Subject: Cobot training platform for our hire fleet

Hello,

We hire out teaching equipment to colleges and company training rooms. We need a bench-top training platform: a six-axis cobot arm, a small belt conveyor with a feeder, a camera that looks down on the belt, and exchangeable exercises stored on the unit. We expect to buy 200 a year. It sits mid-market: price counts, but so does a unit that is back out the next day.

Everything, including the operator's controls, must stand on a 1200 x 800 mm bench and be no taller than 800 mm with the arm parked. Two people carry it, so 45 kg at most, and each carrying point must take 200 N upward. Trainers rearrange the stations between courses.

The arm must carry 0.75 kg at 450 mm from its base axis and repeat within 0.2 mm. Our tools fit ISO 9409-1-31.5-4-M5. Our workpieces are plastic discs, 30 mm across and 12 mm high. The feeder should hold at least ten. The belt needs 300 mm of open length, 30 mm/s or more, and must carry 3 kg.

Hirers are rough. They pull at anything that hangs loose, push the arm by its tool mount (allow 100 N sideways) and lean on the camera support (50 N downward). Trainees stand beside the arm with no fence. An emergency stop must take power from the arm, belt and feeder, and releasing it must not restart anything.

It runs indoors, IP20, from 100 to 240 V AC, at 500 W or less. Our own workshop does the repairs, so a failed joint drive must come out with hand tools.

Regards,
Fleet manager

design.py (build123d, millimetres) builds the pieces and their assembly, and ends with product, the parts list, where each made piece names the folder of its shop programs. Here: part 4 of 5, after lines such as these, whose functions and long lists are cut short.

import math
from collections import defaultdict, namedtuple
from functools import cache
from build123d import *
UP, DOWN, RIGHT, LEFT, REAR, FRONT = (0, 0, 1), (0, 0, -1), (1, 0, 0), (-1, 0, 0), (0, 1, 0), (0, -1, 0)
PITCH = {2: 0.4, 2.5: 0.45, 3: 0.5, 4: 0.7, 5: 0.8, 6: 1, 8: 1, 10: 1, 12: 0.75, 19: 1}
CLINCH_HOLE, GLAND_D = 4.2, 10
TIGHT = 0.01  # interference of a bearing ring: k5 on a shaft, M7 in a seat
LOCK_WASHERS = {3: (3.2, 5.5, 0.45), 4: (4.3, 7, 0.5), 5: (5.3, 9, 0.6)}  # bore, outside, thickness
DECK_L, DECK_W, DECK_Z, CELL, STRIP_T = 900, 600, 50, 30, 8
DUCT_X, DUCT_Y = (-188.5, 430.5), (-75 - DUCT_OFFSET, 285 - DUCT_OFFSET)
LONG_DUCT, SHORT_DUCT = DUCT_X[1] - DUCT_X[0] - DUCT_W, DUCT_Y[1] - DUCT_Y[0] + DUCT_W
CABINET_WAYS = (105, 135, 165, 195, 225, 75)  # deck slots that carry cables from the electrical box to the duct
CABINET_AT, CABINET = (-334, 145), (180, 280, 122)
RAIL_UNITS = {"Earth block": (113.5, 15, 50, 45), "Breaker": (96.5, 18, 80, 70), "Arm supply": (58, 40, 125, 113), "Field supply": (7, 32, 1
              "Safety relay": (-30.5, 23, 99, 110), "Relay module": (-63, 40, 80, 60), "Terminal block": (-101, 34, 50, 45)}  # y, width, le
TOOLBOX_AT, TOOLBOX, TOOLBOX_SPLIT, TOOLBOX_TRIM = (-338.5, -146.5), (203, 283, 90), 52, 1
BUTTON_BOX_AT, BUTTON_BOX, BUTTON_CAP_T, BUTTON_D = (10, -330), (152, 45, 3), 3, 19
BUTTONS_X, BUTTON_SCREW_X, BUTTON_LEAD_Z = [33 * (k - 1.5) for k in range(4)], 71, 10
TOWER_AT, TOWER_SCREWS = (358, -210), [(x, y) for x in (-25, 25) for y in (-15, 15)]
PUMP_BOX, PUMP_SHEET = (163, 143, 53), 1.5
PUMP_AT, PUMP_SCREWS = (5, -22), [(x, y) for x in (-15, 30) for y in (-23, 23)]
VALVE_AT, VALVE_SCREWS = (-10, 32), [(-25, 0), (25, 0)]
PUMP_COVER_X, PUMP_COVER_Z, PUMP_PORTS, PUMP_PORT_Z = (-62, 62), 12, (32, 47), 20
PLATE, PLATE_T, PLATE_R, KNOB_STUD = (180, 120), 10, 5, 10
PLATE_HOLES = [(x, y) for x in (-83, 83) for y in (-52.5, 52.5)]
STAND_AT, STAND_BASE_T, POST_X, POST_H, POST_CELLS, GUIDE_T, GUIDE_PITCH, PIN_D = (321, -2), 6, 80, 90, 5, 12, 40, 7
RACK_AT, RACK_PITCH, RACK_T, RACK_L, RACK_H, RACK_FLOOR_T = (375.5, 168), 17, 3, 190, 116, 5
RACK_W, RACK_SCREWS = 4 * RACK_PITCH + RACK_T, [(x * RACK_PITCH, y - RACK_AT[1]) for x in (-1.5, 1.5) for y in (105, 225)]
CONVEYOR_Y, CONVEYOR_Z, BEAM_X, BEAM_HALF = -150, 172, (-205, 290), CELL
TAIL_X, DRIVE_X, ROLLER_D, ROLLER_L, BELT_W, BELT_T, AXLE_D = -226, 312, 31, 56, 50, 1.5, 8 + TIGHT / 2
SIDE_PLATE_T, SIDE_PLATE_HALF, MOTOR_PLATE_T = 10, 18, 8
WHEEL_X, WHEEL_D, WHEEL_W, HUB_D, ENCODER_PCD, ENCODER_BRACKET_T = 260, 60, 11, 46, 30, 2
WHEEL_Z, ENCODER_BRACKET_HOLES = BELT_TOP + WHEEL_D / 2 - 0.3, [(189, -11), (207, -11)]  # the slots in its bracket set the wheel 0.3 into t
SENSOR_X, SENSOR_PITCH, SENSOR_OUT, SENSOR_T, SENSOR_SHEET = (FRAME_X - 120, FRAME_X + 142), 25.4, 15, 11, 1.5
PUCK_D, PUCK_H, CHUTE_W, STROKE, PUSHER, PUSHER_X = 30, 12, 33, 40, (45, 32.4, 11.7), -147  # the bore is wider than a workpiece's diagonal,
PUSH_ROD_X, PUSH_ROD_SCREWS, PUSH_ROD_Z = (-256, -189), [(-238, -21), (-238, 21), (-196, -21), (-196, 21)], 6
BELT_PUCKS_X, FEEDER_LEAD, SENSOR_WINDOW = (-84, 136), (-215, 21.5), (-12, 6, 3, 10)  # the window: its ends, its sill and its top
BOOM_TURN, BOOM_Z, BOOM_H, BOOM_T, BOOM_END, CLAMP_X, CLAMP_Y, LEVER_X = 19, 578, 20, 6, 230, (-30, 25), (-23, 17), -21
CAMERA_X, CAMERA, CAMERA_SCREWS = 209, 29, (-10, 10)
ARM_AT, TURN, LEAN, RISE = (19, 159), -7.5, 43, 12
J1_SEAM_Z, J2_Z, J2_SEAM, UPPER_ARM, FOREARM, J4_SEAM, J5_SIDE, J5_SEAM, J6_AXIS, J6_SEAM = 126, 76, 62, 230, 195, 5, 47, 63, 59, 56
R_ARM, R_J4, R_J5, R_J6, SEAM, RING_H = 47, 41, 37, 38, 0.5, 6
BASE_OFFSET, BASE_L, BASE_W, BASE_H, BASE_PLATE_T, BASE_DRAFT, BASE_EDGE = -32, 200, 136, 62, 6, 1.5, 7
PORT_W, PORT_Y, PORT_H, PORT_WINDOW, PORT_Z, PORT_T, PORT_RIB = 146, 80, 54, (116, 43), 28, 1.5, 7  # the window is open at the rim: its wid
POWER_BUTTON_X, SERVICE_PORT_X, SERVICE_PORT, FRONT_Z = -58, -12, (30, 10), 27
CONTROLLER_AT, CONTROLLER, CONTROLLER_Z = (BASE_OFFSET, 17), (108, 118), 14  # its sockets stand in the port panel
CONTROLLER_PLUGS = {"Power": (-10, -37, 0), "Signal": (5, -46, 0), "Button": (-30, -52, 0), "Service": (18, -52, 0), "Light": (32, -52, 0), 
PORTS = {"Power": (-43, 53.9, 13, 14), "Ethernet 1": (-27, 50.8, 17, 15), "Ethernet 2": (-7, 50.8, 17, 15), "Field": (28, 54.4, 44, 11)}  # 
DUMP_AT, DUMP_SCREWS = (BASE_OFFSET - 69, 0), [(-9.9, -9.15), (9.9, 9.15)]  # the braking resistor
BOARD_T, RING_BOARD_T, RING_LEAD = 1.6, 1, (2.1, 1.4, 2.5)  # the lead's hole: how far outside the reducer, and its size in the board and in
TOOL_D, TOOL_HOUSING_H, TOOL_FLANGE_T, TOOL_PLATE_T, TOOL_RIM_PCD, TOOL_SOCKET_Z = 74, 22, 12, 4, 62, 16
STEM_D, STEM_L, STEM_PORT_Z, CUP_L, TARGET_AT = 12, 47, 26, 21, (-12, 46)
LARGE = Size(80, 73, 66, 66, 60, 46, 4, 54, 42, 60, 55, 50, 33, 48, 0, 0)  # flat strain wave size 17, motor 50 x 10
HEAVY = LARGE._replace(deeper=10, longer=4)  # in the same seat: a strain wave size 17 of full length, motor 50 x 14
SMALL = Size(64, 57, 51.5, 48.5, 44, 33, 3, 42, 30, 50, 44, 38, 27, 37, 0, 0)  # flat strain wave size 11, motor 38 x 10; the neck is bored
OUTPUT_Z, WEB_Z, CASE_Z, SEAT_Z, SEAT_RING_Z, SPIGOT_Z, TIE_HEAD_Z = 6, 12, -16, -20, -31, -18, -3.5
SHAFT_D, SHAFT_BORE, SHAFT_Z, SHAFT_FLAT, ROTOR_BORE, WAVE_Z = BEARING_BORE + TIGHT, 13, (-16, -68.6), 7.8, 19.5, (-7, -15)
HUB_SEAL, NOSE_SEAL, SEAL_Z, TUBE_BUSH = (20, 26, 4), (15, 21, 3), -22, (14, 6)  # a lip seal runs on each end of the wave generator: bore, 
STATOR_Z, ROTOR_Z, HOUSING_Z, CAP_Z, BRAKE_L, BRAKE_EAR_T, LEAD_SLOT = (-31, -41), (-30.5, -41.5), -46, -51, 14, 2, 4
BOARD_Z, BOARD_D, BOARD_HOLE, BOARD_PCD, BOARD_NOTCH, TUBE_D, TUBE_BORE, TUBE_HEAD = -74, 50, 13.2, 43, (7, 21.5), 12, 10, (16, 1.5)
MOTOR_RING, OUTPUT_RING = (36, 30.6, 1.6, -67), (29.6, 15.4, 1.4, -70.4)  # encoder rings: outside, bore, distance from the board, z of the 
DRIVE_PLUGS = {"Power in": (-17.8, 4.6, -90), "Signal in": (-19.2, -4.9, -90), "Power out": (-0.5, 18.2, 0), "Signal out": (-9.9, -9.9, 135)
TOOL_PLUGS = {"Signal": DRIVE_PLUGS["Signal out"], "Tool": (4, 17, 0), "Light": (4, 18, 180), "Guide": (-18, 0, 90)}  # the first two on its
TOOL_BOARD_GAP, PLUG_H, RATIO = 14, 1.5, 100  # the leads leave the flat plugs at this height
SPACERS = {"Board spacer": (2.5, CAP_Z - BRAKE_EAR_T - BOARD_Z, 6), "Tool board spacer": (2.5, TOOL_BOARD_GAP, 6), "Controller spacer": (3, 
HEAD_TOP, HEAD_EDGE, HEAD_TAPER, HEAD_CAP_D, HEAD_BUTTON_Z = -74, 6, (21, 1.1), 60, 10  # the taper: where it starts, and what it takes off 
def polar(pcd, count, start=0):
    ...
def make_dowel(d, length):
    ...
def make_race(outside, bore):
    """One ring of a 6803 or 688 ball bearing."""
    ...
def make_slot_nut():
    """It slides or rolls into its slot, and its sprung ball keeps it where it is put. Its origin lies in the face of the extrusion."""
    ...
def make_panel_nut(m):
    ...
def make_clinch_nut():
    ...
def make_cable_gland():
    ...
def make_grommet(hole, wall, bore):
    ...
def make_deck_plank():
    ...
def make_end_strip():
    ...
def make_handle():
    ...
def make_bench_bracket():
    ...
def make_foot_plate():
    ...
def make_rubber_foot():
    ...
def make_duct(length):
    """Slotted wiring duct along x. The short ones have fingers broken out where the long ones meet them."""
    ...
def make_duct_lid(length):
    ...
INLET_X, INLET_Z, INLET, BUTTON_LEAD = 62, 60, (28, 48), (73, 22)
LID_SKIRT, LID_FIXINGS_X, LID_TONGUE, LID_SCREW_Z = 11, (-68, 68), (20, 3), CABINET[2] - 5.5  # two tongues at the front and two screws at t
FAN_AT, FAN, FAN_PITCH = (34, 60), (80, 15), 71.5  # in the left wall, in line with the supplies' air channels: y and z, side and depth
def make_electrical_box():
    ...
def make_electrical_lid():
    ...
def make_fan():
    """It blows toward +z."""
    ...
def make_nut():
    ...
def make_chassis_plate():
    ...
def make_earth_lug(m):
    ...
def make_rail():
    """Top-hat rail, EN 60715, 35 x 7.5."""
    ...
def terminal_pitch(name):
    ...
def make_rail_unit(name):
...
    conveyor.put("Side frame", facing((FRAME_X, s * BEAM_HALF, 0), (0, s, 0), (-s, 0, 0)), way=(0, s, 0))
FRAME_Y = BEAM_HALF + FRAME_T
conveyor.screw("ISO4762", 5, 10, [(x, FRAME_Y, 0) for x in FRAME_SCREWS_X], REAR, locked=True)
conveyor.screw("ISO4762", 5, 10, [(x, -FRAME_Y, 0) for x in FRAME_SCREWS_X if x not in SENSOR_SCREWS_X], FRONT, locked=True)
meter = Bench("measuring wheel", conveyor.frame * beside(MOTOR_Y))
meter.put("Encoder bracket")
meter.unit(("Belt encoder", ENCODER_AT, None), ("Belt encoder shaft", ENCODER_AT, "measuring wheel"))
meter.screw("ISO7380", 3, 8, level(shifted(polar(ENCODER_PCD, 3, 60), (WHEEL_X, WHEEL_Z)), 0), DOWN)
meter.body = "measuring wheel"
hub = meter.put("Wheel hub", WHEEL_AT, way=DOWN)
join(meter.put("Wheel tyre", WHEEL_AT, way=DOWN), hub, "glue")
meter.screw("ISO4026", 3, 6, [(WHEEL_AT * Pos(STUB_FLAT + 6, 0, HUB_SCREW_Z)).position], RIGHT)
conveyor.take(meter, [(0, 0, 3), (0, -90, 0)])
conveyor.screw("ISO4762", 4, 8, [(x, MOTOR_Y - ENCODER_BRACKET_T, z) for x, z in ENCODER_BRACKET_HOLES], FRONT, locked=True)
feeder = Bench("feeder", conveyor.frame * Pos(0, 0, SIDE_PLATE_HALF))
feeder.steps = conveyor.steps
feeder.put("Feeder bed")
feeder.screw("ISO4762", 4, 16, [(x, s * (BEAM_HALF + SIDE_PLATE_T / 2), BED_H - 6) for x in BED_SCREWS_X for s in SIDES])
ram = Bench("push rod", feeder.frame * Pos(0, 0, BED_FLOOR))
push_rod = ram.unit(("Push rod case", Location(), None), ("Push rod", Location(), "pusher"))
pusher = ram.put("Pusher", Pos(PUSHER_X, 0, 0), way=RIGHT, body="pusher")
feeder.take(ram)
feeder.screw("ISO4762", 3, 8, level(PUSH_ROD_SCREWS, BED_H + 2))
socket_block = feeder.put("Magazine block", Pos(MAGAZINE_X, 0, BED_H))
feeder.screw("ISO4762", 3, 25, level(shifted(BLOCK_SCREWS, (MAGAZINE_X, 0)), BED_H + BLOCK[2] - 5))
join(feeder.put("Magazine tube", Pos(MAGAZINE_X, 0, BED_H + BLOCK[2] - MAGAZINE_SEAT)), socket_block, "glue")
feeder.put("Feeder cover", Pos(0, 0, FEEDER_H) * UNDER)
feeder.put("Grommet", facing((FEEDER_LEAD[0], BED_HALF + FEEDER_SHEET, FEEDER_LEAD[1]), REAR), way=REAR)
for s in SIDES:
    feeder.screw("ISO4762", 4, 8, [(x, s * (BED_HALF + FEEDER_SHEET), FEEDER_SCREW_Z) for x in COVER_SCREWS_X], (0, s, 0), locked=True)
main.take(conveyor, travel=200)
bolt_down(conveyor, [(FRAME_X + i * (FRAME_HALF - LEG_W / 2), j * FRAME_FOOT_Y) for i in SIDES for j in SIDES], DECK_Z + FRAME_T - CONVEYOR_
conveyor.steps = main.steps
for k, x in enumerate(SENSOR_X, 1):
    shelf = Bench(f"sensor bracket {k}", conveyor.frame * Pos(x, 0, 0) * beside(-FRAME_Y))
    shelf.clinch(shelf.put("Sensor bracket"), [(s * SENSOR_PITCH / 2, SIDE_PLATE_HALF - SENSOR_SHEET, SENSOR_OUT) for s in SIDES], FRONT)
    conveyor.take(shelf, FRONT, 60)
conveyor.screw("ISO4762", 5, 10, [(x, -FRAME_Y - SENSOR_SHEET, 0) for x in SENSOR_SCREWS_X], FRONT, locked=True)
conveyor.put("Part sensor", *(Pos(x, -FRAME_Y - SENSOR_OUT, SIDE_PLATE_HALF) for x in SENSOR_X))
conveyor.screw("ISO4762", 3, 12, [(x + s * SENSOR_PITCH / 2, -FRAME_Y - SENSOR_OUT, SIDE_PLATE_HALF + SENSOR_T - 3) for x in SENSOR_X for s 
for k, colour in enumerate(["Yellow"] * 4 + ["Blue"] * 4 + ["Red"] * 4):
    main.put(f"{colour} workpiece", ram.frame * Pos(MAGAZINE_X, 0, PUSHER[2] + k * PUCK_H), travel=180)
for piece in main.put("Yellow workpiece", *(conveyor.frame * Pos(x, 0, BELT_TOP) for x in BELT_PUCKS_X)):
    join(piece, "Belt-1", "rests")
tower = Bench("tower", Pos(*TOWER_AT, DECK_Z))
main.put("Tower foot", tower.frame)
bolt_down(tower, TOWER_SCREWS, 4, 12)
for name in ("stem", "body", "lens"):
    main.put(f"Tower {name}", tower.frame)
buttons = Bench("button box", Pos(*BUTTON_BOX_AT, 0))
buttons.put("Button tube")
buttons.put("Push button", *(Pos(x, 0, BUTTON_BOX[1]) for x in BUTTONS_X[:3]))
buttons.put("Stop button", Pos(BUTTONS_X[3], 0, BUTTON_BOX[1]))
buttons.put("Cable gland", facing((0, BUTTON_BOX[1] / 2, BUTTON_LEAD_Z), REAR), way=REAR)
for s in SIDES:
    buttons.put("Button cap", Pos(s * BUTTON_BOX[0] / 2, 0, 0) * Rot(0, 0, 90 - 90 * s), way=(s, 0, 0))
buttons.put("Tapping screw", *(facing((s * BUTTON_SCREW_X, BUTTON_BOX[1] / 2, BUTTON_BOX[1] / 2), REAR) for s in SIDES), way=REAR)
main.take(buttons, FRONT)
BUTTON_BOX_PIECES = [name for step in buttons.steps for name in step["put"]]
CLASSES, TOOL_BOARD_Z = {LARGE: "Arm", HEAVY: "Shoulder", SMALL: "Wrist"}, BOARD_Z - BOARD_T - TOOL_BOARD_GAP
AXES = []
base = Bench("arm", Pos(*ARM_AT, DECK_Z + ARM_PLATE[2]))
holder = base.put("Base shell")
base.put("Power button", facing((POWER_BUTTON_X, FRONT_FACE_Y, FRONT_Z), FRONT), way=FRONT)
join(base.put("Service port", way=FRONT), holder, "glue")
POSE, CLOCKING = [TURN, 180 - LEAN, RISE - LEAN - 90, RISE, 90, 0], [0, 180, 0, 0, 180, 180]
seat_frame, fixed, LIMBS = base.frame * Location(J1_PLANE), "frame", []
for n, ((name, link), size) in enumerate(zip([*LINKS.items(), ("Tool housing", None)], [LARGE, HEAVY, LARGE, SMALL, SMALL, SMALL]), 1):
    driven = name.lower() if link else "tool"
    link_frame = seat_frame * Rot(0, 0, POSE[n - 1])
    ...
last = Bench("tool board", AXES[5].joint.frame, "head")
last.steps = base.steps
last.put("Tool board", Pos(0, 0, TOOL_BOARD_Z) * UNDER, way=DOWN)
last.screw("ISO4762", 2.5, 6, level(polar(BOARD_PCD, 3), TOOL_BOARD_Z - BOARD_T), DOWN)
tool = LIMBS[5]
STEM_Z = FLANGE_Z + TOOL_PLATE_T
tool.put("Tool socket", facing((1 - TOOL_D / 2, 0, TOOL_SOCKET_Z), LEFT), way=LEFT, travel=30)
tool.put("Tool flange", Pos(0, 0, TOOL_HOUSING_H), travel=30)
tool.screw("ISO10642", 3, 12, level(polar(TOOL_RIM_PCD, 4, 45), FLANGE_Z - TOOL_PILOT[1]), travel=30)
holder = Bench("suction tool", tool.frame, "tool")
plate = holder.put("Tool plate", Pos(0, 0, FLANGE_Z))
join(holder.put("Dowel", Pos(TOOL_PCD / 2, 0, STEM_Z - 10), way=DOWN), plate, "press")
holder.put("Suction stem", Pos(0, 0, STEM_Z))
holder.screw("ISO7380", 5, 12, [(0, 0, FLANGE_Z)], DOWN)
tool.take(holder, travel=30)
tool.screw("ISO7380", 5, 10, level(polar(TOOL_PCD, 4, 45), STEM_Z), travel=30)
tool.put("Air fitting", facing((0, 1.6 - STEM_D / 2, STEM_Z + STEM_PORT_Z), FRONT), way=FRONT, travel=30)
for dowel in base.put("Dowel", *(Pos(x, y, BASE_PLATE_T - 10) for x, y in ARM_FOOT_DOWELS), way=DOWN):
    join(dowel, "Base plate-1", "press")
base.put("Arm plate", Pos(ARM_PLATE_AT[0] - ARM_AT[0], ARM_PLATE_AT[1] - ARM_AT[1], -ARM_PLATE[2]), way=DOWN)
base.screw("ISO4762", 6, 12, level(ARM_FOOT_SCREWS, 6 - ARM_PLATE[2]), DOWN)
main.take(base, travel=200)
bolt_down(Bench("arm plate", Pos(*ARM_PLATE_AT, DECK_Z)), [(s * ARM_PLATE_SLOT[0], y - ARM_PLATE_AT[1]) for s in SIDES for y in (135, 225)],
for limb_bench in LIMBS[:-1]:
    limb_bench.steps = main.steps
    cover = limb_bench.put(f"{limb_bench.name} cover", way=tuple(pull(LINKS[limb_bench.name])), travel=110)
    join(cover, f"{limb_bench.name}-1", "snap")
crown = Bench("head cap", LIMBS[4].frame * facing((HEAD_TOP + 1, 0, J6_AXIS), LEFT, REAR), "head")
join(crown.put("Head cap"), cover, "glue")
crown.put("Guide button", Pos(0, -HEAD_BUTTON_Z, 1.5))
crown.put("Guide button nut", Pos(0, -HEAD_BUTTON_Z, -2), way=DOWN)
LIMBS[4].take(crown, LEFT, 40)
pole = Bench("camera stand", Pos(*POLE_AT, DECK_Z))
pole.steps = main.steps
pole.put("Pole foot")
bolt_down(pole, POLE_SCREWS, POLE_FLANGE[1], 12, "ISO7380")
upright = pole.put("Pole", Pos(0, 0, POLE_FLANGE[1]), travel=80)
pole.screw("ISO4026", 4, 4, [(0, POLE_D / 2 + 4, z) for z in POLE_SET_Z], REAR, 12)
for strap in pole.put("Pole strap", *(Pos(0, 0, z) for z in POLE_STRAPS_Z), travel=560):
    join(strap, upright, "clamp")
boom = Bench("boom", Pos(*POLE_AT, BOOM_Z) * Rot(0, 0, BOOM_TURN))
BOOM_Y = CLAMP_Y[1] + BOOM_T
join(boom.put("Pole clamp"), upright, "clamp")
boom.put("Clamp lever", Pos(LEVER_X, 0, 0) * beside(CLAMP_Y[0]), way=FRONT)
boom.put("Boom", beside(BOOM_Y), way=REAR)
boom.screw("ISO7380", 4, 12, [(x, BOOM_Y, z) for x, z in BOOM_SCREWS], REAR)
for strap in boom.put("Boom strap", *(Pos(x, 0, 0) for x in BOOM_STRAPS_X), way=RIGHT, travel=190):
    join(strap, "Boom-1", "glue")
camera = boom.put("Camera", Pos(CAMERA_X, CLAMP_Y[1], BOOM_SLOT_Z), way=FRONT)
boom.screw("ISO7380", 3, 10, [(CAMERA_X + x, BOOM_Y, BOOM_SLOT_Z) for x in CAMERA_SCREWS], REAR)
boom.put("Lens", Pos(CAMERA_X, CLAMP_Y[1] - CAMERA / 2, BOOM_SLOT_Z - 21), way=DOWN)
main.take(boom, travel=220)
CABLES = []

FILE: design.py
def cable(d, finish, *corners):
    """A cable through corners, each a point on the frame or (body, point), rounded to 3.2 diameters."""
    corners = [c if isinstance(c[0], str) else ("frame", c) for c in [tuple(c) for c in corners]]
    points = [Vector(p) for _, p in corners]
    ways = [(b - a).normalized() for a, b in zip(points, points[1:])]
    through = [[corners[0][0], xyz(points[0]), xyz(ways[0])]]
    for (body, _), p, a, b in zip(corners[1:], points[1:], ways, ways[1:]):
        back = 3.2 * d * math.tan(math.radians(a.get_angle(b)) / 2)
        for at, way in ((p - a * back, a), (p + b * back, b)):
            if (at - Vector(through[-1][1])).dot(way) > 0.3:
                through.append([body, xyz(at), xyz(way)])
    if (points[-1] - Vector(through[-1][1])).dot(ways[-1]) > 0.3:
        through.append([corners[-1][0], xyz(points[-1]), xyz(ways[-1])])
    CABLES.append({"d": d, "finish": finish, "through": through})


def on(bench, *points):
    return [(bench.body, bench.point(p)) for p in points]


def socket_at(plug, top, ahead=0, lift=PLUG_H):
    """In a joint's frame: a socket on a board whose face lies at top, or the point so far ahead of its mouth."""
    x, y, turn = plug
    return x + ahead * math.sin(math.radians(turn)), ahead * math.cos(math.radians(turn)) - y, top - lift


def through_joint(axis, lane, start, end):
    """Along a lane of the wire tube, from so far behind the drive board to z = end in the next link."""
    x, y = LANES[lane]
    return [*on(axis.joint, (x, y, axis.board_top - start)), (axis.driven, axis.joint.point((x, y, OUTPUT_Z - 4))), (axis.driven, axis.joint.point((x, y, end)))]


def on_controller(plug, ahead=0, lift=PLUG_H):
    x, y, turn = CONTROLLER_PLUGS[plug]
    return CONTROLLER_AT[0] + x + ahead * math.sin(math.radians(turn)), CONTROLLER_AT[1] + y - ahead * math.cos(math.radians(turn)), CONTROLLER_Z + BOARD_T + lift


def ring_lead(axis, side):
    """From a light ring through the seat, and back along the motor."""
    r, body = side * (axis.size.case / 2 + RING_LEAD[0]), side * (axis.size.body / 2 + 4)
    return on(axis.joint, (0, r, RING_BOARD_T - SEAM - RING_H), (0, r - 0.6 * side, SEAT_RING_Z - 2), (0, body, SEAT_RING_Z - 9), (0, body, axis.board_top + 10))


LEADS, AIR_D, AIR_RISE = {"Power": 1.6, "Signal": 1.5}, 4, 10  # a flat twin lead and a twisted quad; how far behind a board the air tube crosses
LANES = {"Air": (2.2, 0), "Power": (-1.5, -2.6), "Signal": (-1.8, 2.4)}
# In each link: the z at which the leads leave its axis, their corners (x, z), and how far ahead of the next sockets they come level with these; then the same for the air tube
WAYS = [(22, [], 22, 20, [(-37, 40)]), (62, [(150, 63)], 22, 60, [(150, 61), (196, 82)]), (68, [(115, 72)], 22, 66, [(115, 70), (165, 88)]), (11, [], 11, 14, [(-22, 21)]), (15, [], 15, 13, [(-29, 28)])]
BLACK, CLEAR_TUBE = "black rubber", "clear"

# In the base every lead lies in a loop, so that base plate and port panel come off while plugged
J1, J6, LOOP_Z = AXES[0], AXES[5], 40
inlets = {name: [*on(J1.joint, *(socket_at(DRIVE_PLUGS[f"{name} in"], J1.board_top, ahead) for ahead in (78, 0)))] for name in LEADS}
cable(LEADS["Power"], "red rubber", *on(base, on_controller("Power", 0, 2.5), on_controller("Power", 30, 2.5), on_controller("Power", 30, 25), (-96, -36, LOOP_Z)), *inlets["Power"])
cable(LEADS["Signal"], BLACK, *on(base, on_controller("Signal"), on_controller("Signal", 0, 21), (-27, 30, LOOP_Z), (-96, 36, LOOP_Z)), *inlets["Signal"])
cable(1.2, BLACK, *ring_lead(J1, 1), *on(base, (0, 34, LOOP_Z + 4), (40, 10, LOOP_Z + 4), on_controller("Light", 0, 26), on_controller("Light")))
for d, apart, x, plug in ((1.2, -0.7, POWER_BUTTON_X, "Button"), (1.2, 0.7, POWER_BUTTON_X, "Button"), (3, 0, SERVICE_PORT_X, "Service")):
    u, v, z = on_controller(plug)
    cable(d, BLACK, *on(base, (x + apart, 14 - BASE_W / 2, FRONT_Z), (x + apart, 20, FRONT_Z), (x + apart - 22, 20, FRONT_Z + 4), (u + apart - 12, v + 20, FRONT_Z + 5), (u + apart, v, FRONT_Z + 5), (u + apart, v, z)))
for s in SIDES:
    x, y, z = on_controller("Dump")
    cable(1.6, "white rubber", *on(base, (DUMP_AT[0], s * 22, BASE_PLATE_T + 7), (DUMP_AT[0], s * 31, BASE_PLATE_T + 7), (DUMP_AT[0], s * 31, 28), (DUMP_AT[0] + 9, y + s + 11, 28), (DUMP_AT[0] + 9, y + s, z), (x, y + s, z)))

cable(AIR_D, CLEAR_TUBE, *on(pump, (VALVE_AT[0] - 21, VALVE_AT[1] + 4, PUMP_SHEET + 21), (-50, VALVE_AT[1] + 4, PUMP_SHEET + 21), (-68, PUMP_PORTS[1], PUMP_PORT_Z), (-100, PUMP_PORTS[1], PUMP_PORT_Z)),
      (116, DUCT_Y[1] + 5, DECK_Z + 26), (76, DUCT_Y[1] + 5, DECK_Z + 26), (76, ARM_AT[1] + PORT_Y + 17, DECK_Z + 26), *on(base, *((AIR_INLET[0], y, AIR_INLET[1]) for y in (PORT_Y + 17, PORT_FACE_Y - 4))))
air = on(base, *((x, y, AIR_INLET[1]) for x, y in ((AIR_INLET[0], PORT_FACE_Y - 8), (AIR_INLET[0], 40), (38, 22), (38, -14))))
for n, axis in enumerate(AXES):
    joint, size, top = axis.joint, axis.size, axis.board_top
    back, inner, outer = size.deeper + size.longer, lead_slot(size)[0][1], max(size.brake / 2 + 1.2, BOARD_NOTCH[1] + 1.7)
    for k, colour in zip((-1, 0, 1), ("yellow", "green", "blue")):
        x, y, z = socket_at(DRIVE_PLUGS["Motor"], top)
        cable(1.2, f"{colour} rubber", *on(joint, (1.3 * k, inner, STATOR_Z[1] - back), (1.3 * k, inner, HOUSING_Z - 0.5 - back), (1.3 * k, outer, CAP_Z + 0.5 - back), (1.3 * k, outer, top - 3), (x + 1.5 * k, y, z)))
    for k, colour in ((0, "red"), (1, "black")):
        x, y, z = socket_at(DRIVE_PLUGS["Brake"], top)
        start = CAP_Z - BRAKE_L + 3 + k - back
        cable(0.8, f"{colour} rubber", *on(joint, (2.7, size.brake / 2 - 3, start), (2.7, outer + 0.9 * k, start), (2.7, outer + 0.9 * k, top - 3), (x + k - 0.5, y + 6 + k, top - 3), (x + k - 0.5, y, z)))
    if axis is not J6:
        (rise, way, ahead, air_rise, air_way), link, after = WAYS[n], LIMBS[n], AXES[n + 1]
        for name, d in LEADS.items():
            inlet = on(after.joint, *(socket_at(DRIVE_PLUGS[f"{name} in"], after.board_top, far) for far in (ahead, 0)))
            aside = (link.frame.inverse() * Pos(inlet[1][1])).position.Y
            cable(d, "red rubber" if name == "Power" else BLACK, *on(joint, socket_at(DRIVE_PLUGS[f"{name} out"], top)), *through_joint(axis, name, 7, rise), *on(link, *((x, aside, z) for x, z in way)), *inlet)
        air += [*through_joint(axis, "Air", AIR_RISE if n else J1_SEAM_Z + top - AIR_INLET[1], air_rise), *on(link, *((x, 0, z) for x, z in air_way))]
cable(AIR_D, CLEAR_TUBE, *air, *through_joint(J6, "Air", AIR_RISE, TOOL_SOCKET_Z), *on(tool, (0, -52, TOOL_SOCKET_Z), (0, -52, STEM_Z + STEM_PORT_Z), (0, -14, STEM_Z + STEM_PORT_Z)))
for y, x, z in ((8, -64, 21), (-8, -72, 12)):
    cable(AIR_D, CLEAR_TUBE, *on(pump, *((u, PUMP_AT[1] + y, PUMP_SHEET + 32) for u in (PUMP_AT[0] - 52, x)), *((u, VALVE_AT[1] - 4, PUMP_SHEET + z) for u in (x, VALVE_AT[0] - 21))))

# The tool board ends the bus, and serves the tool socket, the head's light ring and the guide button, whose loop lets the cover come off
TOOL_TOP = TOOL_BOARD_Z - BOARD_T
cable(LEADS["Signal"], BLACK, *on(last, *(socket_at(TOOL_PLUGS["Signal"], J6.board_top, ahead, lift) for ahead, lift in ((0, PLUG_H), (5, PLUG_H), (5, TOOL_BOARD_GAP - PLUG_H), (0, TOOL_BOARD_GAP - PLUG_H)))))
cable(2, BLACK, *on(last, socket_at(TOOL_PLUGS["Tool"], TOOL_BOARD_Z, 0, -PLUG_H)), *through_joint(J6, "Power", TOOL_BOARD_GAP - PLUG_H, TOOL_SOCKET_Z), *on(tool, (13 - TOOL_D / 2, 0, TOOL_SOCKET_Z)))
cable(1.2, BLACK, *ring_lead(J6, -1), *on(last, socket_at(TOOL_PLUGS["Light"], TOOL_TOP, 11), socket_at(TOOL_PLUGS["Light"], TOOL_TOP)))
for apart in (-0.7, 0.7):
    x, y, z = socket_at(TOOL_PLUGS["Guide"], TOOL_TOP)
    loop = [(HEAD_BUTTON_Z, 22, 17), (-20, 16, 14), (-20, -16, 11), (14, -20, 8), (14, 0, 5), (0, 0, PLUG_H)]
    cable(1.2, BLACK, *on(crown, *((apart, -HEAD_BUTTON_Z, -down) for down in (14, 21 + apart))), *on(last, *((u, v + apart, TOOL_TOP - lift + apart * (lift > 5)) for u, v, lift in loop), (x, y + apart, z)))


def terminal(name, end, k=0):
    y, _, length, height = RAIL_UNITS[name]
    return chassis.point((end * (length / 2 - 6), y + terminal_pitch(name) * k, height - 16))


def patch(colour, a, b, out=0, d=2):
    """A wire from terminal to terminal, over the units on the rail."""
    top = chassis.point((0, 0, 118 + out)).Z
    cable(d, f"{colour} rubber", a, (a.X, a.Y, top), (b.X, b.Y, top), b)


def from_inlet(colour, x, z, y, top, end):
    """From a tab of the inlet, out through its boot, and over to a terminal."""
    tab = [cabinet.point((INLET_X + x, v, INLET_Z + z)) for v in (CABINET[1] / 2 - 20, y)]
    cable(2, f"{colour} rubber", *tab, (tab[1].X, tab[1].Y, DECK_Z + top), (end.X, end.Y, DECK_Z + top), end)

for k, colour in ((-1, "brown"), (1, "blue")):
    from_inlet(colour, 2.5 * k, 1.5, 89, 98, terminal("Breaker", 1, k))
    patch(colour, terminal("Breaker", -1, k), terminal("Arm supply", -1, k), k)
    patch(colour, terminal("Arm supply", -1, k), terminal("Field supply", -1, k), 5 + k)
    colour = "red" if k < 0 else "black"
    patch(colour, terminal("Arm supply", 1, k), terminal("Safety relay", 1, k), 5 + k)
    patch(colour, terminal("Field supply", 1, k), terminal("Terminal block", -1, k), k)
    patch(colour, terminal("Terminal block", -1, k), terminal("Safety relay", -1, k), 5 + k)
patch("red", terminal("Safety relay", -1), terminal("Relay module", -1))  # for belt and push rod
patch("black", terminal("Terminal block", -1), terminal("Relay module", -1, -1), 9)
patch("grey", terminal("Terminal block", 1, 1), terminal("Relay module", -1, 1), -25, 3.6)  # the leads of five coils, and the 24 V for these, pump and valve, which a stop leaves on
patch("grey", terminal("Terminal block", 1), terminal("Safety relay", 1), 0, 3.6)
from_inlet("green", 0, -2.5, 85, 92, terminal("Earth block", 1))
patch("green", terminal("Earth block", -1, -1), terminal("Arm supply", -1), -4)
patch("green", terminal("Earth block", -1), terminal("Field supply", -1), 9)
earth, bond = terminal("Earth block", -1, 1), (deck_lug * Pos(0, -14, 2.2)).position
cable(2, "green rubber", earth, earth + Vector(0, 0, 24), (bond.X, earth.Y, earth.Z + 24), bond + Vector(0, -9, 26), bond + Vector(0, -9, 0), bond)
for k, colour in ((-1, "red"), (1, "black")):
    start, end = fan.point((2 - FAN[0] / 2, 28 + k, FAN[1] / 2)), terminal("Terminal block", -1, k)
    cable(1.2, f"{colour} rubber", start, (start.X, end.Y, start.Z), (end.X, end.Y, start.Z), end)


def from_box(start, way, lane, height):
    """From a terminal down through the box's floor, along a slot of the deck, and up into the left duct."""
    x, y, top = CABINET_AT[0] + 72, CABINET_WAYS[way] + lane, max(start.Z + 18, DECK_Z + 95)
    drop = [start, (start.X, start.Y, top), (x + 3, start.Y, top), (x + 3, start.Y, DECK_Z + 50)] if abs(start.Y - y) > 30 else [start, (start.X, start.Y, top), (x + 3, y, top)]
    return [*drop, (x, y, DECK_Z + 22), (x, y, DECK_Z - 5.5), (DUCT_X[0] + 2 * lane, y, DECK_Z - 5.5), (DUCT_X[0] + 2 * lane, y, DECK_Z + height)]


def in_duct(side, x, lane, height, out):
    """Along the left duct and the front (0) or rear (1) one, and out between two fingers at x, to y = out."""
    y, z = DUCT_Y[side] + 2 + 1.5 * lane, DECK_Z + height
    return [(DUCT_X[0] + 2 * lane, y, z), (x, y, z), (x, out, z)]


def at_port(name, aside=0):
    return [base.point((BASE_OFFSET + PORTS[name][0] + aside, y, CONTROLLER_Z + 7)) for y in (PORT_Y + 10, PORT_FACE_Y + PORT_T)]


def to_camera(x, lane):
    """From the front duct under the conveyor, up the back of the pole and along the back of the boom."""
    y, z = BOOM_Y + 4, 6.5 - lane
    return [(x, -120, DECK_Z + 2), (x, -212, DECK_Z + 2), (lane - 108, -226, DECK_Z + 62), *on(pole, (3 + lane, 14.5, 90), (lane, 14.5, BOOM_Z - DECK_Z - 60)),
            *on(boom, (lane, y, -24), (lane, y, z), (CAMERA_X - 40, y, z), (CAMERA_X - 20, y, 18), (CAMERA_X + 4 * lane, 2, 18), (CAMERA_X + 4 * lane, 2, 7))]


REAR_OUT, FRONT_OUT, SENSOR_Y, SENSOR_Z = DUCT_Y[1] - 18, CONVEYOR_Y + 44, CONVEYOR_Y - FRAME_Y - SENSOR_OUT, CONVEYOR_Z + SIDE_PLATE_HALF + SENSOR_T / 2
cable(3.6, BLACK, *from_box(terminal("Safety relay", 1), 4, -2, 28), *in_duct(1, -54, -2, 28, REAR_OUT), *at_port("Power", 2))
cable(3, BLACK, *from_box(terminal("Arm supply", 1), 5, 2, 25), *in_duct(1, -64, 2, 25, REAR_OUT), *at_port("Power", -2))
for way, lane, x, aside in ((4, 2, 6, -9), (3, -2, 26, 11)):  # ten cores each
    cable(4.2, BLACK, *from_box(terminal("Terminal block", 1, 1), way, 2, 22), *in_duct(1, x, lane, 22, REAR_OUT), *at_port("Field", aside))
pump_feed = [*from_box(terminal("Relay module", 1, 1), 3, -2, 17), *in_duct(1, 106, -2, 17, REAR_OUT), *on(pump, (-110, PUMP_PORTS[0], 15), (-88, PUMP_PORTS[0], PUMP_PORT_Z), (-70, PUMP_PORTS[0], PUMP_PORT_Z), (-50, 14, 14), (10, 14, 14), (10, VALVE_AT[1] - 7, 14))]
cable(3, BLACK, *pump_feed)
cable(3, BLACK, *on(pump, (VALVE_AT[0] + 19, VALVE_AT[1], 16), (68, VALVE_AT[1], 16), (68, PUMP_AT[1], 22), (PUMP_AT[0] + 48, PUMP_AT[1], 22)))
cable(3, BLACK, *from_box(terminal("Relay module", 1), 2, -2, 28), *in_duct(0, 206, -2, 28, FRONT_OUT), (206, FRONT_OUT, 140), (206, CONVEYOR_Y + MOTOR_Y - 16.5, 140), *on(conveyor, (206, MOTOR_Y - 16.5, -4), (DRIVE_X - 93, MOTOR_Y - 16.5, -4)))
cable(3, BLACK, *from_box(terminal("Relay module", 1, -1), 2, 2, 28), *in_duct(0, -164, 2, 28, -104), (-185, -100, 120), *on(feeder, (FEEDER_LEAD[0], 56, -20), (FEEDER_LEAD[0], 56, FEEDER_LEAD[1]), (FEEDER_LEAD[0], 10, FEEDER_LEAD[1])))
cable(3, BLACK, *from_box(terminal("Terminal block", 1), 1, -2, 22), *in_duct(0, 196, -2, 22, FRONT_OUT), (196, FRONT_OUT, 135), (196, CONVEYOR_Y - 64, 135), *on(conveyor, (196, -64, WHEEL_Z), (WHEEL_X - 27, -64, WHEEL_Z)))
for x, out, way, lane, height, s in ((SENSOR_X[0] + 16, -84, 1, 2, 22, 0), (SENSOR_X[1] + 16, 176, 0, -2, 16, 1)):
    cable(2.5, BLACK, *from_box(terminal("Terminal block", 1, -1), way, lane, height), *in_duct(0, out, lane, height, FRONT_OUT), (out, FRONT_OUT, 112), (out, SENSOR_Y, 112), (out, SENSOR_Y, SENSOR_Z), (x, SENSOR_Y, SENSOR_Z))
cable(3, BLACK, *from_box(terminal("Terminal block", 1, -1), 0, 2, 11), *in_duct(0, 356, 2, 11, -100), (TOWER_AT[0], -120, DECK_Z + 2), *on(tower, (0, 0, 2), (0, 0, 128)))
port, mouth = at_port("Ethernet 2")
cable(3, BLACK, mouth, port, (-24, REAR_OUT, DECK_Z + 15), (-24, DUCT_Y[1], DECK_Z + 15), (DUCT_X[0], DUCT_Y[1], DECK_Z + 12), (DUCT_X[0], DUCT_Y[0], DECK_Z + 10), (-104, DUCT_Y[0], DECK_Z + 10), (-104, -100, DECK_Z + 10), *to_camera(-104, -1.5))
cable(3, BLACK, *from_box(terminal("Terminal block", 1, -1), 5, -2, 16), *in_duct(0, -94, -2, 16, -100), *to_camera(-94, 1.5))
lead_in = cabinet.point((BUTTON_LEAD[0], CABINET[1] / 2, BUTTON_LEAD[1]))
relay = terminal("Safety relay", -1, 0)
cable(4, BLACK, *on(buttons, (BUTTONS_X[3] - 8, 0, 19), (BUTTONS_X[3] - 24, 0, BUTTON_LEAD_Z), (0, 0, BUTTON_LEAD_Z), (0, 60, BUTTON_LEAD_Z)), (0, -220, 2.2), (lead_in.X, 200, 2.2), (lead_in.X, 318, 2.2), (lead_in.X, 318, lead_in.Z),
      lead_in + Vector(0, -20, 0), lead_in + Vector(9, -50, 0), (lead_in.X + 9, relay.Y - 24, lead_in.Z), (lead_in.X + 9, relay.Y - 24, relay.Z + 28), (relay.X, relay.Y, relay.Z + 28), relay)
for x, to in zip(BUTTONS_X, BUTTONS_X[1:]):
    cable(1.6, BLACK, *on(buttons, (x + 3, 4, 17), (x + 3, 4, 7), (to - 3, 4, 7), (to - 3, 4, 17)))


# ---------------------------------------------------------------- the product

def made(name, material, finish, folder=None, **more):
    return {name: {"folder": folder or name.lower().replace(" ", "_"), "material": material, "finish": finish, **more}}


def bought(name, what, finish, material, grams=None, **more):
    return {name: {"bought": what, "finish": finish, "material": material, **({"grams": grams} if grams else {}), **more}}


def thread(d, start, end, male=False, pitch=None):
    return {"male": male, "d": d, "pitch": pitch or PITCH[d], "from": list(start), "to": list(end)}


def tapped(d, points, z0, z1):
    return [thread(d, (x, y, z0), (x, y, z1)) for x, y in points]


AL, EXTRUDED, CAST, STEEL, STAINLESS = "aluminium 6061-T6", "aluminium 6063-T6", "aluminium A356", "steel DC01", "stainless steel 303"
SILVER, BLACK_ANODISED, DARK, WHITE, GREY = "aluminium", "#1c1c1e anodised", "#1c1c1e paint", "#e4e5e7 plastic", "#96989c plastic"
PIECES = {}
for name in ("Deck plank", "Stand post", "Conveyor beam", "Button tube"):
    PIECES |= made(name, EXTRUDED, SILVER)
for name in ("End strip", "Foot plate", "Arm plate", "Pump plate", "Stand base", "Motor plate", "Drive roller", "Tail roller", "Wheel hub", "Arm motor housing", "Shoulder motor housing", "Wrist motor housing", "Arm end cap", "Wrist end cap",
             "Wire tube", "Shoulder wire tube", "Tool housing", "Tool flange", "Tool plate", "Suction stem"):
    PIECES |= made(name, AL, SILVER)
for name in ("Tail plate", "Drive plate", "Feeder bed", "Magazine block", "Pole foot", "Pole clamp", "Boom", "Base plate", "Port panel", "Encoder bracket", "Rack sleeve"):
    PIECES |= made(name, AL, BLACK_ANODISED)
for name in ("Path plate", "Inspection plate", "Phone plate"):
    PIECES |= made(name, "acetal (POM)", "#232325 plastic", threads=[thread(4, (0, PLATE[1] / 2, PLATE_T / 2), (0, PLATE[1] / 2 - KNOB_STUD - 2, PLATE_T / 2))])
for name in ("Pump tray", "Pump cover", "Side frame", "Sensor bracket", "Feeder cover"):
    PIECES |= made(name, STEEL, DARK)
for name in ("Rack floor", "Rack end", "Rack wall"):
    PIECES |= made(name, "ABS", "#141416 plastic")
for name in LINKS:
    PIECES |= made(name, CAST, DARK) | made(f"{name} cover", "ABS", WHITE)
for colour, shade in (("Yellow", "#d0d030"), ("Blue", "#2c40c0"), ("Red", "#c82830")):
    PIECES |= bought(f"{colour} workpiece", f"plastic disc {PUCK_D} x {PUCK_H}, {colour.lower()}", f"{shade} plastic", "ABS", prop=True)
for tag in ("Base", "Head"):
    PIECES |= made(f"{tag} light ring", "acrylic", "#48dcdc plastic") | made(f"{tag} ring board", "FR4", "white plastic")
PIECES |= made("Base shell", CAST, DARK) | made("Head cap", "PA12", WHITE) | made("Button cap", "PA12", "#6c6e72 plastic")
PIECES |= made("Pole", "mild steel S235", "chrome") | made("Handle", "stainless steel 304", "stainless steel") | made("Bench bracket", STEEL, "zinc steel") | made("Chassis plate", "galvanised steel DX51D", "zinc steel")
PIECES |= made("Guide plate", AL, BLACK_ANODISED, threads=tapped(5, PLATE_HOLES, GUIDE_T, 0)) | made("Locating pin", STAINLESS, "stainless steel", threads=[thread(5, (0, 0, -1.8), (0, 0, -9), True)])
PIECES |= made("Plate knob", STAINLESS, "stainless steel", threads=[thread(4, (0, 0, -1.6), (0, 0, -KNOB_STUD), True)])
PIECES |= made("Tail axle", STAINLESS, "stainless steel") | made("Pusher", "acetal (POM)", "#232325 plastic") | made("Magazine tube", "acrylic", "clear")
for name in ("Rotor shaft", "Shoulder rotor shaft"):
    PIECES |= made(name, "aluminium 7075-T6", SILVER)
for name in ("Drive board", "Tool board", "Controller board"):
    PIECES |= made(name, "FR4", "green plastic")

# Screws of grade 8.8. The short ones that hold bench brackets, rail, and the sheet of pump box and conveyor have lock washers; the others in arm, pump box and conveyor, the plates' knobs and the locating pins are set with threadlocker.
PIECES |= {name: {"bought": f"{standard} M{m}x{length}", "finish": "zinc steel"} for name, (standard, m, length) in SCREWS.items()}
PIECES |= {f"{name} bearing {race} ring": {"bought": f"BEARING {number}"} for name, number in (("Rotor", 6803), ("Roller", 688)) for race in ("inner", "outer")}
PIECES |= {"Joint dowel": {"bought": "ISO2338 3x8"}, "Conveyor dowel": {"bought": "ISO2338 3x8"}, "Dowel": {"bought": "ISO2338 5x10"}, "Tapping screw": {"bought": "TAPPING 2.9x9.5"}, "Clinch nut": {"bought": "CLINCH M3"}, "Nut": {"bought": "ISO4032 M4"}}
for m in LOCK_WASHERS:
    PIECES |= bought(f"Lock washer M{m}", f"serrated conical lock washer M{m}, captive on its screw", "zinc steel", "spring steel")
PIECES |= bought("Slot nut", "roll-in T-slot nut M5 with sprung ball, slot 8", "zinc steel", "steel", threads=tapped(5, [(0, 0)], -0.5, -7.2))
PIECES |= bought("Rubber foot", "rubber foot 32 x 15 with steel washer", BLACK, "rubber")
PIECES |= bought("Grommet", "rubber grommet 8 x 5 for 1.5 mm sheet", BLACK, "rubber")
PIECES |= bought("Cable gland", "cable gland M10 x 1, 3 to 6 mm", "black plastic", "PA6", threads=[thread(GLAND_D, (0, 0, 0), (0, 0, -6), True)])
PIECES |= bought("Gland nut", "lock nut M10 x 1", "nickel", "brass", threads=tapped(GLAND_D, [(0, 0)], 0, -2.5))
for kind in ("Long", "Short"):
    PIECES |= bought(f"{kind} duct", f"slotted wiring duct 25 x 40, {kind.lower()}", GREY, "PVC") | bought(f"{kind} duct lid", f"wiring duct lid 25, {kind.lower()}", GREY, "PVC")

PIECES |= bought("Electrical box", "ABS enclosure 280 x 180, base", "#d6d5c8 plastic", "ABS V0", threads=[thread(4, (x, CABINET[1] / 2, LID_SCREW_Z), (x, CABINET[1] / 2 - 13, LID_SCREW_Z)) for x in LID_FIXINGS_X])
PIECES |= bought("Electrical lid", "ABS enclosure 280 x 180, screwed lid", "#d6d5c8 plastic", "ABS V0")
PIECES |= bought("Fan", "axial fan 80 x 15, 24 V 2 W, 50 m3/h", "black plastic", "PBT", 60) | bought("Inlet boot", "insulating boot for a C14 inlet with switch", BLACK, "rubber", 12)  # it keeps the supplies' 40 W to a rise of 8 K at a third of its free flow
PIECES |= bought("Earth block", "protective earth terminal block, 6 ways of 2.5 mm2, clamped on the rail", "green plastic", "PA6", 45) | bought("Deck lug", "serrated ring cable lug M5, 1.5 mm2", "nickel", "copper")
PIECES |= bought("Rail", "top-hat rail 35 x 7.5", "zinc steel", "steel") | bought("Mains inlet", "IEC C14 inlet 250 V 10 A with switch and fuse, snap-in", "black plastic", "PA6", 30)
PIECES |= bought("Breaker", "circuit breaker 1P+N 230 V 6 A", "white plastic", "PA6", 120) | bought("Arm supply", "rail power supply 100-240 V AC to 48 V 5 A 240 W, slim", "aluminium", "aluminium", 650)
PIECES |= bought("Field supply", "rail power supply 100-240 V AC to 24 V 5 A 120 W", "aluminium", "aluminium", 480) | bought("Safety relay", "safety relay 24 V, two channels, contacts 6 A at 48 V DC", "yellow plastic", "PA6", 180)
PIECES |= bought("Relay module", "relay module 24 V, 6 changeover channels 5 A", "blue plastic", "PA6", 110) | bought("Terminal block", "distribution terminal block 40 ways, outlets fused 2 A", "grey plastic", "PA6", 90)
for name, finish, grams in (("tray", SILVER, 480), ("lid", SILVER, 400), ("foam", "black foam", 50), ("corner", "chrome", 7), ("latch", "chrome", 12), ("handle", "chrome", 35)):
    PIECES |= bought(f"Toolbox {name}", "aluminium tool case 285 x 205 x 90, lined", finish, "foam" if name == "foam" else "aluminium", grams)
TOWER_THREADS = [(20, 68, 78, "stem", "foot"), (20, 118, 128, "stem", "body"), (33, 165, 173, "lens", "body")]  # size, span, male and female part
for name, what, finish, grams in (("foot", "folding foot for a 20 mm tower stem", "#ecebe6 plastic", 70), ("stem", "tower stem 20 x 60, threaded", "chrome", 15),
                                  ("body", "LED signal tower 24 V 3 W, three colours, with buzzer", "#ecebe6 plastic", 55), ("lens", "opal dome 39 x 77, threaded", "#f4f4f6 plastic", 40)):
    PIECES |= bought(f"Tower {name}", what, finish, "aluminium" if name == "stem" else "PC", grams,
                     threads=[thread(d, (0, 0, z0), (0, 0, z1), name == pair[0], 1.5) for d, z0, z1, *pair in TOWER_THREADS if name in pair])
for name, m, length, what in (("Push button", BUTTON_D, 28, "push button 19 mm 24 V 2 A"), ("Power button", 12, 15, "push button 12 mm 24 V 1 A, metal"), ("Guide button", 12, 15, "push button 12 mm 24 V 1 A, lit")):
    PIECES |= bought(name, what, "#3a3a3c paint" if name == "Power button" else "#dcdde0 plastic", "stainless steel", m, threads=[thread(m, (0, 0, 0), (0, 0, -0.6 * length), True)])
PIECES |= bought("Stop button", "emergency stop button 19 mm, two closed contacts 24 V 3 A", "#d8202c plastic", "aluminium", 45, threads=[thread(BUTTON_D, (0, 0, 0), (0, 0, -16), True)])
PIECES |= bought("Guide button nut", "panel nut M12 fine", "nickel", "brass", threads=tapped(12, [(0, 0)], 0, -2.5))
PIECES |= bought("Air pump", "diaphragm air pump 24 V 15 W, -70 to +110 kPa", "#44464a plastic", "PA6", 280) | bought("Air valve", "solenoid valve 4/2, direct acting, for vacuum, 24 V 3 W", SILVER, "aluminium", 70)
PIECES |= bought("Belt", "endless PVC conveyor belt 50 x 1.5", "#252527 rubber", "rubber", 95) | bought("Wheel tyre", "polyurethane tyre 60 x 46 x 11", "#e6e4b4 plastic", "TPU")
PIECES |= bought("Slider tape", "self-adhesive nylon slide tape 50 x 0.5", "black plastic", "PA6")
PIECES |= bought("Gearmotor", "geared DC motor 24 V 8 W, 23 rpm, 1 N m, hollow output", DARK, "steel", 260) | bought("Gearmotor output", "geared DC motor 24 V 8 W, 23 rpm, 1 N m, hollow output", "steel", "steel", 15)
PIECES |= bought("Belt encoder", "incremental encoder 38 mm, 1000 pulses, 24 V", DARK, "aluminium", 95, threads=tapped(3, polar(ENCODER_PCD, 3, 60), 0, 7)) | bought("Belt encoder shaft", "incremental encoder 38 mm, 1000 pulses, 24 V", "steel", "steel", 9)
PIECES |= bought("Part sensor", "photoelectric sensor 24 V, diffuse, with background suppression", "#202022 plastic", "PBT", 20)
PIECES |= bought("Push rod case", "electric linear actuator 24 V 4 W, stroke 40, 20 N", "#303032 plastic", "PA6", 55)
PIECES |= bought("Push rod", "electric linear actuator 24 V 4 W, stroke 40, 20 N", "steel", "steel", 12, threads=[thread(4, (PUSHER_X, 0, PUSH_ROD_Z), (PUSHER_X + 9, 0, PUSH_ROD_Z), True)])
PIECES |= bought("Clamp lever", "clamping lever M5 x 35", DARK, "zinc", 28, threads=[thread(5, (0, 0, 0), (0, 0, -35), True)])
for name, kind in (("Pole strap", "hook-and-loop"), ("Boom strap", "self-adhesive hook-and-loop")):
    PIECES |= bought(name, f"{kind} cable strap, 10 wide", "black plastic", "PA6")
C_MOUNT = dict(pitch=25.4 / 32)
PIECES |= bought("Camera", "smart camera 29 mm, C-mount, Ethernet, 24 V 3 W", DARK, "aluminium", 60, threads=[*(thread(3, (x, 0, 0), (x, -5.5, 0)) for x in CAMERA_SCREWS), thread(25.4, (0, -CAMERA / 2, -21), (0, -CAMERA / 2, -16), **C_MOUNT)])
PIECES |= bought("Lens", "C-mount lens 12 mm", DARK, "aluminium", 70, threads=[thread(25.4, (0, 0, 0), (0, 0, 4), True, **C_MOUNT)])
for size, gear, motor, grams in ((LARGE, "flat strain wave reducer size 17", "50 x 10, 48 V 80 W 0.3 N m", (230, 160, 50, 75, 25)), (HEAVY, "strain wave reducer size 17", "50 x 14, 48 V 120 W 0.5 N m", (330, 185, 65, 100, 35)),
                                 (SMALL, "flat strain wave reducer size 11", "38 x 10, 48 V 25 W 0.1 N m", (130, 75, 28, 42, 14))):
    tag, reducer = CLASSES[size], f"{gear}, 100:1, hollow shaft type, with crossed roller bearing"
    PIECES |= bought(f"{tag} reducer case", reducer, "steel", "steel", grams[0]) | bought(f"{tag} wave generator", reducer, "steel", "steel", grams[2])
    PIECES |= bought(f"{tag} reducer output", reducer, "steel", "steel", grams[1], threads=tapped(size.screw, output_holes(size), OUTPUT_Z, OUTPUT_Z - 9))
    PIECES |= bought(f"{tag} stator", f"frameless motor {motor}", "copper", "steel", grams[3]) | bought(f"{tag} rotor", f"frameless motor {motor}", "blackened steel", "steel", grams[4])
for size, torque, grams in ((LARGE, 0.6, (120, 10)), (SMALL, 0.2, (62, 8))):
    tag, brake = CLASSES[size], f"spring-applied brake {size.brake} x {BRAKE_L}, 48 V 5 W, {torque} N m"
    PIECES |= bought(f"{tag} brake", brake, "blackened steel", "steel", grams[0]) | bought(f"{tag} brake disc", brake, "steel", "steel", grams[1])
    PIECES |= {f"{tag} O-ring": {"bought": f"ORING {size.spigot}x1", "material": "rubber NBR"}}
for name, sizes in (("Shaft seal", HUB_SEAL), ("Inner seal", NOSE_SEAL)):
    PIECES |= bought(name, "radial shaft seal {} x {} x {}".format(*sizes), BLACK, "rubber NBR")
PIECES |= bought("Wave spring", "wave spring washer for a 26 mm bearing, free height 1.5, 25 N at 0.5", "steel", "spring steel")  # drawn flat, as fitted
PIECES |= bought("Tube bush", "plain bearing bush 12 x 14 x 6, self-lubricating", "#8c8a70 plastic", "acetal (POM)")
# Ferrite tracks with poles of 1.2 and 1.28: their field dies away within 2 mm, and each sensor stands over 4 mm from the other ring's track
for name, what, grams, (outside, _, _, z), seat_d in (("Motor magnet", "encoder magnet ring 36, one track of 88 poles, on a steel hub", 18, MOTOR_RING, SHAFT_D),
                                                      ("Output magnet", "encoder magnet ring 30, master and nonius track of 32 and 31 pole pairs, on a steel hub", 12, OUTPUT_RING, TUBE_D)):
    PIECES |= bought(name, what, "blackened steel", "steel", grams, threads=[thread(2, (-outside / 2, 0, z), (-seat_d / 2, 0, z))])
for name, (m, height, stud) in SPACERS.items():
    PIECES |= bought(name, f"hexagon spacer M{m} x {height:g}, male-female", "brass", "brass", threads=[thread(m, (0, 0, 0), (0, 0, -stud), True), thread(m, (0, 0, height), (0, 0, height - 6))])
PIECES |= bought("Dump resistor", "wirewound resistor 33 ohm 25 W in an aluminium case", "brass", "aluminium", 14)
PIECES |= bought("Service port", "panel socket, USB and reset", "#55575a plastic", "PA6", 6)
PIECES |= bought("Tool socket", "M8 panel socket, 8 pins, 24 V 1.5 A", "nickel", "brass", 6, threads=[thread(8, (0, 0, 0), (0, 0, -12), True)])
PIECES |= bought("Air union", "push-in bulkhead union M10 x 1, 4 mm tube", "nickel", "brass", 11, threads=[thread(GLAND_D, (0, 0, 0), (0, 0, -18), True)])
PIECES |= bought("Cup nipple", "barbed nipple M5 with sealing ring", "nickel", "brass", 3, threads=[thread(5, (0, 0, 0), (0, 0, -5), True)])
PIECES |= bought("Air fitting", "push-in fitting M5, 4 mm tube", "nickel", "brass", 6, threads=[thread(5, (0, 0, 0), (0, 0, -3), True)]) | bought("Suction cup", "suction cup 10 mm", BLACK, "rubber NBR")

LIMITS = [(360, TURN), (135, -LEAN), (154, POSE[2]), (160, RISE), (173, POSE[4] - 180), (360, 0)]  # travel each way, and where the joint stands; at J5's zero the flange points outward
# No axis has a stop. Within these ranges the tool and the wrist can meet the deck, the conveyor or the upper arm; the controller keeps them apart.
# J2 carries 22 N m at full reach and payload, and 8 more to reach full speed in 0.3 s; its motor gives 32 through the gear, and its brake holds 60. J3 carries 11.
RATINGS = {LARGE: (16, 37), HEAVY: (24, 54), SMALL: (5, 11)}  # the reducers' rated and peak torques
JOINTS, COUPLES, DRIVES = [], [], []
for n, ((joint, driven, size, motor, wave, output, _), (travel, stands)) in enumerate(zip(AXES, LIMITS), 1):
    axis = {"type": "hinge", "on": joint.body, "at": xyz(joint.frame.position), "axis": xyz(joint.way(UP))}
    JOINTS += [{"name": f"J{n}", "moves": driven, "range": [-travel - stands, travel - stands], **axis}, {"name": f"J{n} rotor", "moves": f"rotor {n}", **axis}]
    COUPLES.append({"follows": f"J{n} rotor", "drive": f"J{n}", "ratio": -RATIO, "between": [wave, output], "unit": True})
    DRIVES.append({"joint": f"J{n}", "by": motor, "rated": RATINGS[size][0], "peak": RATINGS[size][1], "speed": 120, "brake": True})
for name, moves, x, z in (("belt", "drive roller", DRIVE_X, 0), ("tail roller", "tail roller", TAIL_X, 0), ("measuring wheel", "measuring wheel", WHEEL_X, WHEEL_Z)):
    JOINTS.append({"name": name, "type": "hinge", "on": "frame", "moves": moves, "at": xyz(conveyor.point((x, 0, z))), "axis": list(REAR)})
JOINTS.append({"name": "feeder", "type": "slide", "on": "frame", "moves": "pusher", "at": xyz(ram.point((PUSHER_X, 0, PUSH_ROD_Z))), "axis": list(RIGHT), "range": [-STROKE, 0]})
COUPLES.append({"follows": "tail roller", "drive": "belt", "between": [drive_roller, tail_roller], "belt": "Belt-1"})
COUPLES.append({"follows": "measuring wheel", "drive": "belt", "between": [drive_roller, "Wheel tyre-1"], "belt": "Belt-1", "crossed": True})
DRIVES.append({"joint": "belt", "by": gearmotor, "rated": 1, "peak": 2.5, "speed": 135})
DRIVES.append({"joint": "feeder", "by": push_rod, "rated": 20, "peak": 30, "speed": 30})


def pose(*angles, **more):
    return {**{f"J{n}": a for n, a in enumerate(angles, 1)}, **more}


OVER_BELT, ON_BELT, SHOWN, OVER_PLATE, IN_PLATE = (9.8, 42.7, 21.3, -21.4, 0, 0), (9.8, 53.6, 1.3, -52.3, 0, 0), (38, 43.5, 26, -4, -21, 45), (49.6, 57.7, 26.5, -31.2, 0, 90), (49.6, 70.2, 13.1, -57.1, 0, 90)
SHOW = [{"move": pose(*OVER_BELT, feeder=-STROKE, belt=160), "seconds": 1.4}, {"move": pose(*ON_BELT), "seconds": 0.6}, {"move": pose(*OVER_BELT, feeder=0), "seconds": 1.4},
        {"move": pose(*SHOWN, belt=250), "seconds": 0.8}, {"move": pose(*OVER_PLATE, belt=340), "seconds": 0.8}, {"move": pose(*IN_PLATE), "seconds": 0.6},
        {"move": pose(*OVER_PLATE), "seconds": 0.5}, {"move": pose(0, 0, 0, 0, 0, 0, belt=500), "seconds": 1.3}]

if __name__ == "__main__":
    assembly = Compound(children=[
        *[at * make_deck_plank() for at in COPIES["Deck plank"]],  # Deck plank
        *[at * make_slot_nut() for at in COPIES["Slot nut"]],  # Slot nut
        *[at * make_end_strip() for at in COPIES["End strip"]],  # End strip
        *[at * make_handle() for at in COPIES["Handle"]],  # Handle
        *[at * make_foot_plate() for at in COPIES["Foot plate"]],  # Foot plate
        *[at * make_rubber_foot() for at in COPIES["Rubber foot"]],  # Rubber foot
        *[at * make_bench_bracket() for at in COPIES["Bench bracket"]],  # Bench bracket
        *[at * make_duct(LONG_DUCT) for at in COPIES["Long duct"]],  # Long duct
        *[at * make_duct_lid(LONG_DUCT) for at in COPIES["Long duct lid"]],  # Long duct lid
        *[at * make_duct(SHORT_DUCT) for at in COPIES["Short duct"]],  # Short duct
        *[at * make_duct_lid(SHORT_DUCT) for at in COPIES["Short duct lid"]],  # Short duct lid
        COPIES["Electrical box"][0] * make_electrical_box(),  # Electrical box-1
        COPIES["Fan"][0] * make_fan(),  # Fan-1
        *[at * make_nut() for at in COPIES["Nut"]],  # Nut
        COPIES["Chassis plate"][0] * make_chassis_plate(),  # Chassis plate-1
        *[at * make_clinch_nut() for at in COPIES["Clinch nut"]],  # Clinch nut
        COPIES["Rail"][0] * make_rail(),  # Rail-1
        COPIES["Earth block"][0] * make_rail_unit("Earth block"),  # Earth block-1
        COPIES["Breaker"][0] * make_rail_unit("Breaker"),  # Breaker-1
        COPIES["Arm supply"][0] * make_rail_unit("Arm supply"),  # Arm supply-1
        COPIES["Field supply"][0] * make_rail_unit("Field supply"),  # Field supply-1
        COPIES["Safety relay"][0] * make_rail_unit("Safety relay"),  # Safety relay-1
        COPIES["Relay module"][0] * make_rail_unit("Relay module"),  # Relay module-1
        COPIES["Terminal block"][0] * make_rail_unit("Terminal block"),  # Terminal block-1
        COPIES["Mains inlet"][0] * make_mains_inlet(),  # Mains inlet-1
        COPIES["Inlet boot"][0] * make_inlet_boot(),  # Inlet boot-1
        *[at * make_cable_gland() for at in COPIES["Cable gland"]],  # Cable gland
        *[at * make_panel_nut(GLAND_D) for at in COPIES["Gland nut"]],  # Gland nut
        COPIES["Deck lug"][0] * make_earth_lug(5),  # Deck lug-1
        COPIES["Electrical lid"][0] * make_electrical_lid(),  # Electrical lid-1
        COPIES["Toolbox tray"][0] * make_toolbox_half(TOOLBOX_SPLIT),  # Toolbox tray-1
        COPIES["Toolbox foam"][0] * make_toolbox_foam(),  # Toolbox foam-1
        COPIES["Toolbox lid"][0] * make_toolbox_half(TOOLBOX[2] - TOOLBOX_SPLIT),  # Toolbox lid-1
        *[at * make_toolbox_corner() for at in COPIES["Toolbox corner"]],  # Toolbox corner
        *[at * make_toolbox_latch() for at in COPIES["Toolbox latch"]],  # Toolbox latch
        COPIES["Toolbox handle"][0] * make_toolbox_handle(),  # Toolbox handle-1
        COPIES["Pump plate"][0] * make_pump_plate(),  # Pump plate-1
        COPIES["Pump tray"][0] * make_pump_tray(),  # Pump tray-1
        COPIES["Air pump"][0] * make_air_pump(),  # Air pump-1
        COPIES["Air valve"][0] * make_air_valve(),  # Air valve-1
        *[at * make_grommet(8, 1.5, 5) for at in COPIES["Grommet"]],  # Grommet
        COPIES["Pump cover"][0] * make_pump_cover(),  # Pump cover-1
        COPIES["Rack floor"][0] * make_rack_floor(),  # Rack floor-1
        *[at * make_rack_sleeve() for at in COPIES["Rack sleeve"]],  # Rack sleeve
        *[at * make_rack_panel(RACK_W) for at in COPIES["Rack end"]],  # Rack end
        *[at * make_rack_panel(RACK_L - 2 * RACK_T) for at in COPIES["Rack wall"]],  # Rack wall
        COPIES["Path plate"][0] * make_path_plate(),  # Path plate-1
        *[at * make_plate_knob() for at in COPIES["Plate knob"]],  # Plate knob
        COPIES["Inspection plate"][0] * make_inspection_plate(),  # Inspection plate-1
        COPIES["Phone plate"][0] * make_phone_plate(),  # Phone plate-1
        COPIES["Stand base"][0] * make_stand_base(),  # Stand base-1
        *[at * make_stand_post() for at in COPIES["Stand post"]],  # Stand post
        COPIES["Guide plate"][0] * make_guide_plate(),  # Guide plate-1
        *[at * make_locating_pin() for at in COPIES["Locating pin"]],  # Locating pin
        COPIES["Conveyor beam"][0] * make_conveyor_beam(),  # Conveyor beam-1
        *[at * make_dowel(3, 8) for at in COPIES["Conveyor dowel"]],  # Conveyor dowel
        COPIES["Slider tape"][0] * make_slider_tape(),  # Slider tape-1
        COPIES["Drive plate"][0] * make_drive_plate(),  # Drive plate-1
        *[at * make_tail_plate() for at in COPIES["Tail plate"]],  # Tail plate
        COPIES["Drive roller"][0] * make_drive_roller(),  # Drive roller-1
        *[at * make_race(10.6, AXLE_D - TIGHT / 2) for at in COPIES["Roller bearing inner ring"]],  # Roller bearing inner ring
        *[at * make_race(16, 10.7) for at in COPIES["Roller bearing outer ring"]],  # Roller bearing outer ring
        COPIES["Tail axle"][0] * make_tail_axle(),  # Tail axle-1
        COPIES["Tail roller"][0] * make_tail_roller(),  # Tail roller-1
        COPIES["Belt"][0] * make_belt(),  # Belt-1
        COPIES["Motor plate"][0] * make_motor_plate(),  # Motor plate-1
        COPIES["Gearmotor"][0] * make_gearmotor(),  # Gearmotor-1
        COPIES["Gearmotor output"][0] * make_gearmotor_output(),  # Gearmotor output-1
        *[at * make_side_frame() for at in COPIES["Side frame"]],  # Side frame
        *[at * make_sensor_bracket() for at in COPIES["Sensor bracket"]],  # Sensor bracket
        *[at * make_part_sensor() for at in COPIES["Part sensor"]],  # Part sensor
        COPIES["Encoder bracket"][0] * make_encoder_bracket(),  # Encoder bracket-1
        COPIES["Belt encoder"][0] * make_belt_encoder(),  # Belt encoder-1
        COPIES["Belt encoder shaft"][0] * make_belt_encoder_shaft(),  # Belt encoder shaft-1
        COPIES["Wheel hub"][0] * make_wheel_hub(),  # Wheel hub-1
        COPIES["Wheel tyre"][0] * make_wheel_tyre(),  # Wheel tyre-1
        COPIES["Feeder bed"][0] * make_feeder_bed(),  # Feeder bed-1
        COPIES["Push rod case"][0] * make_push_rod_case(),  # Push rod case-1
        COPIES["Push rod"][0] * make_push_rod(),  # Push rod-1
        COPIES["Pusher"][0] * make_pusher(),  # Pusher-1
        COPIES["Magazine block"][0] * make_magazine_block(),  # Magazine block-1
        COPIES["Magazine tube"][0] * make_magazine_tube(),  # Magazine tube-1
        COPIES["Feeder cover"][0] * make_feeder_cover(),  # Feeder cover-1
        *[at * make_workpiece() for at in COPIES["Yellow workpiece"]],  # Yellow workpiece
        *[at * make_workpiece() for at in COPIES["Blue workpiece"]],  # Blue workpiece
        *[at * make_workpiece() for at in COPIES["Red workpiece"]],  # Red workpiece
        COPIES["Tower foot"][0] * make_tower_foot(),  # Tower foot-1
        COPIES["Tower stem"][0] * make_tower_stem(),  # Tower stem-1
        COPIES["Tower body"][0] * make_tower_body(),  # Tower body-1
        COPIES["Tower lens"][0] * make_tower_lens(),  # Tower lens-1
        COPIES["Button tube"][0] * make_button_tube(),  # Button tube-1
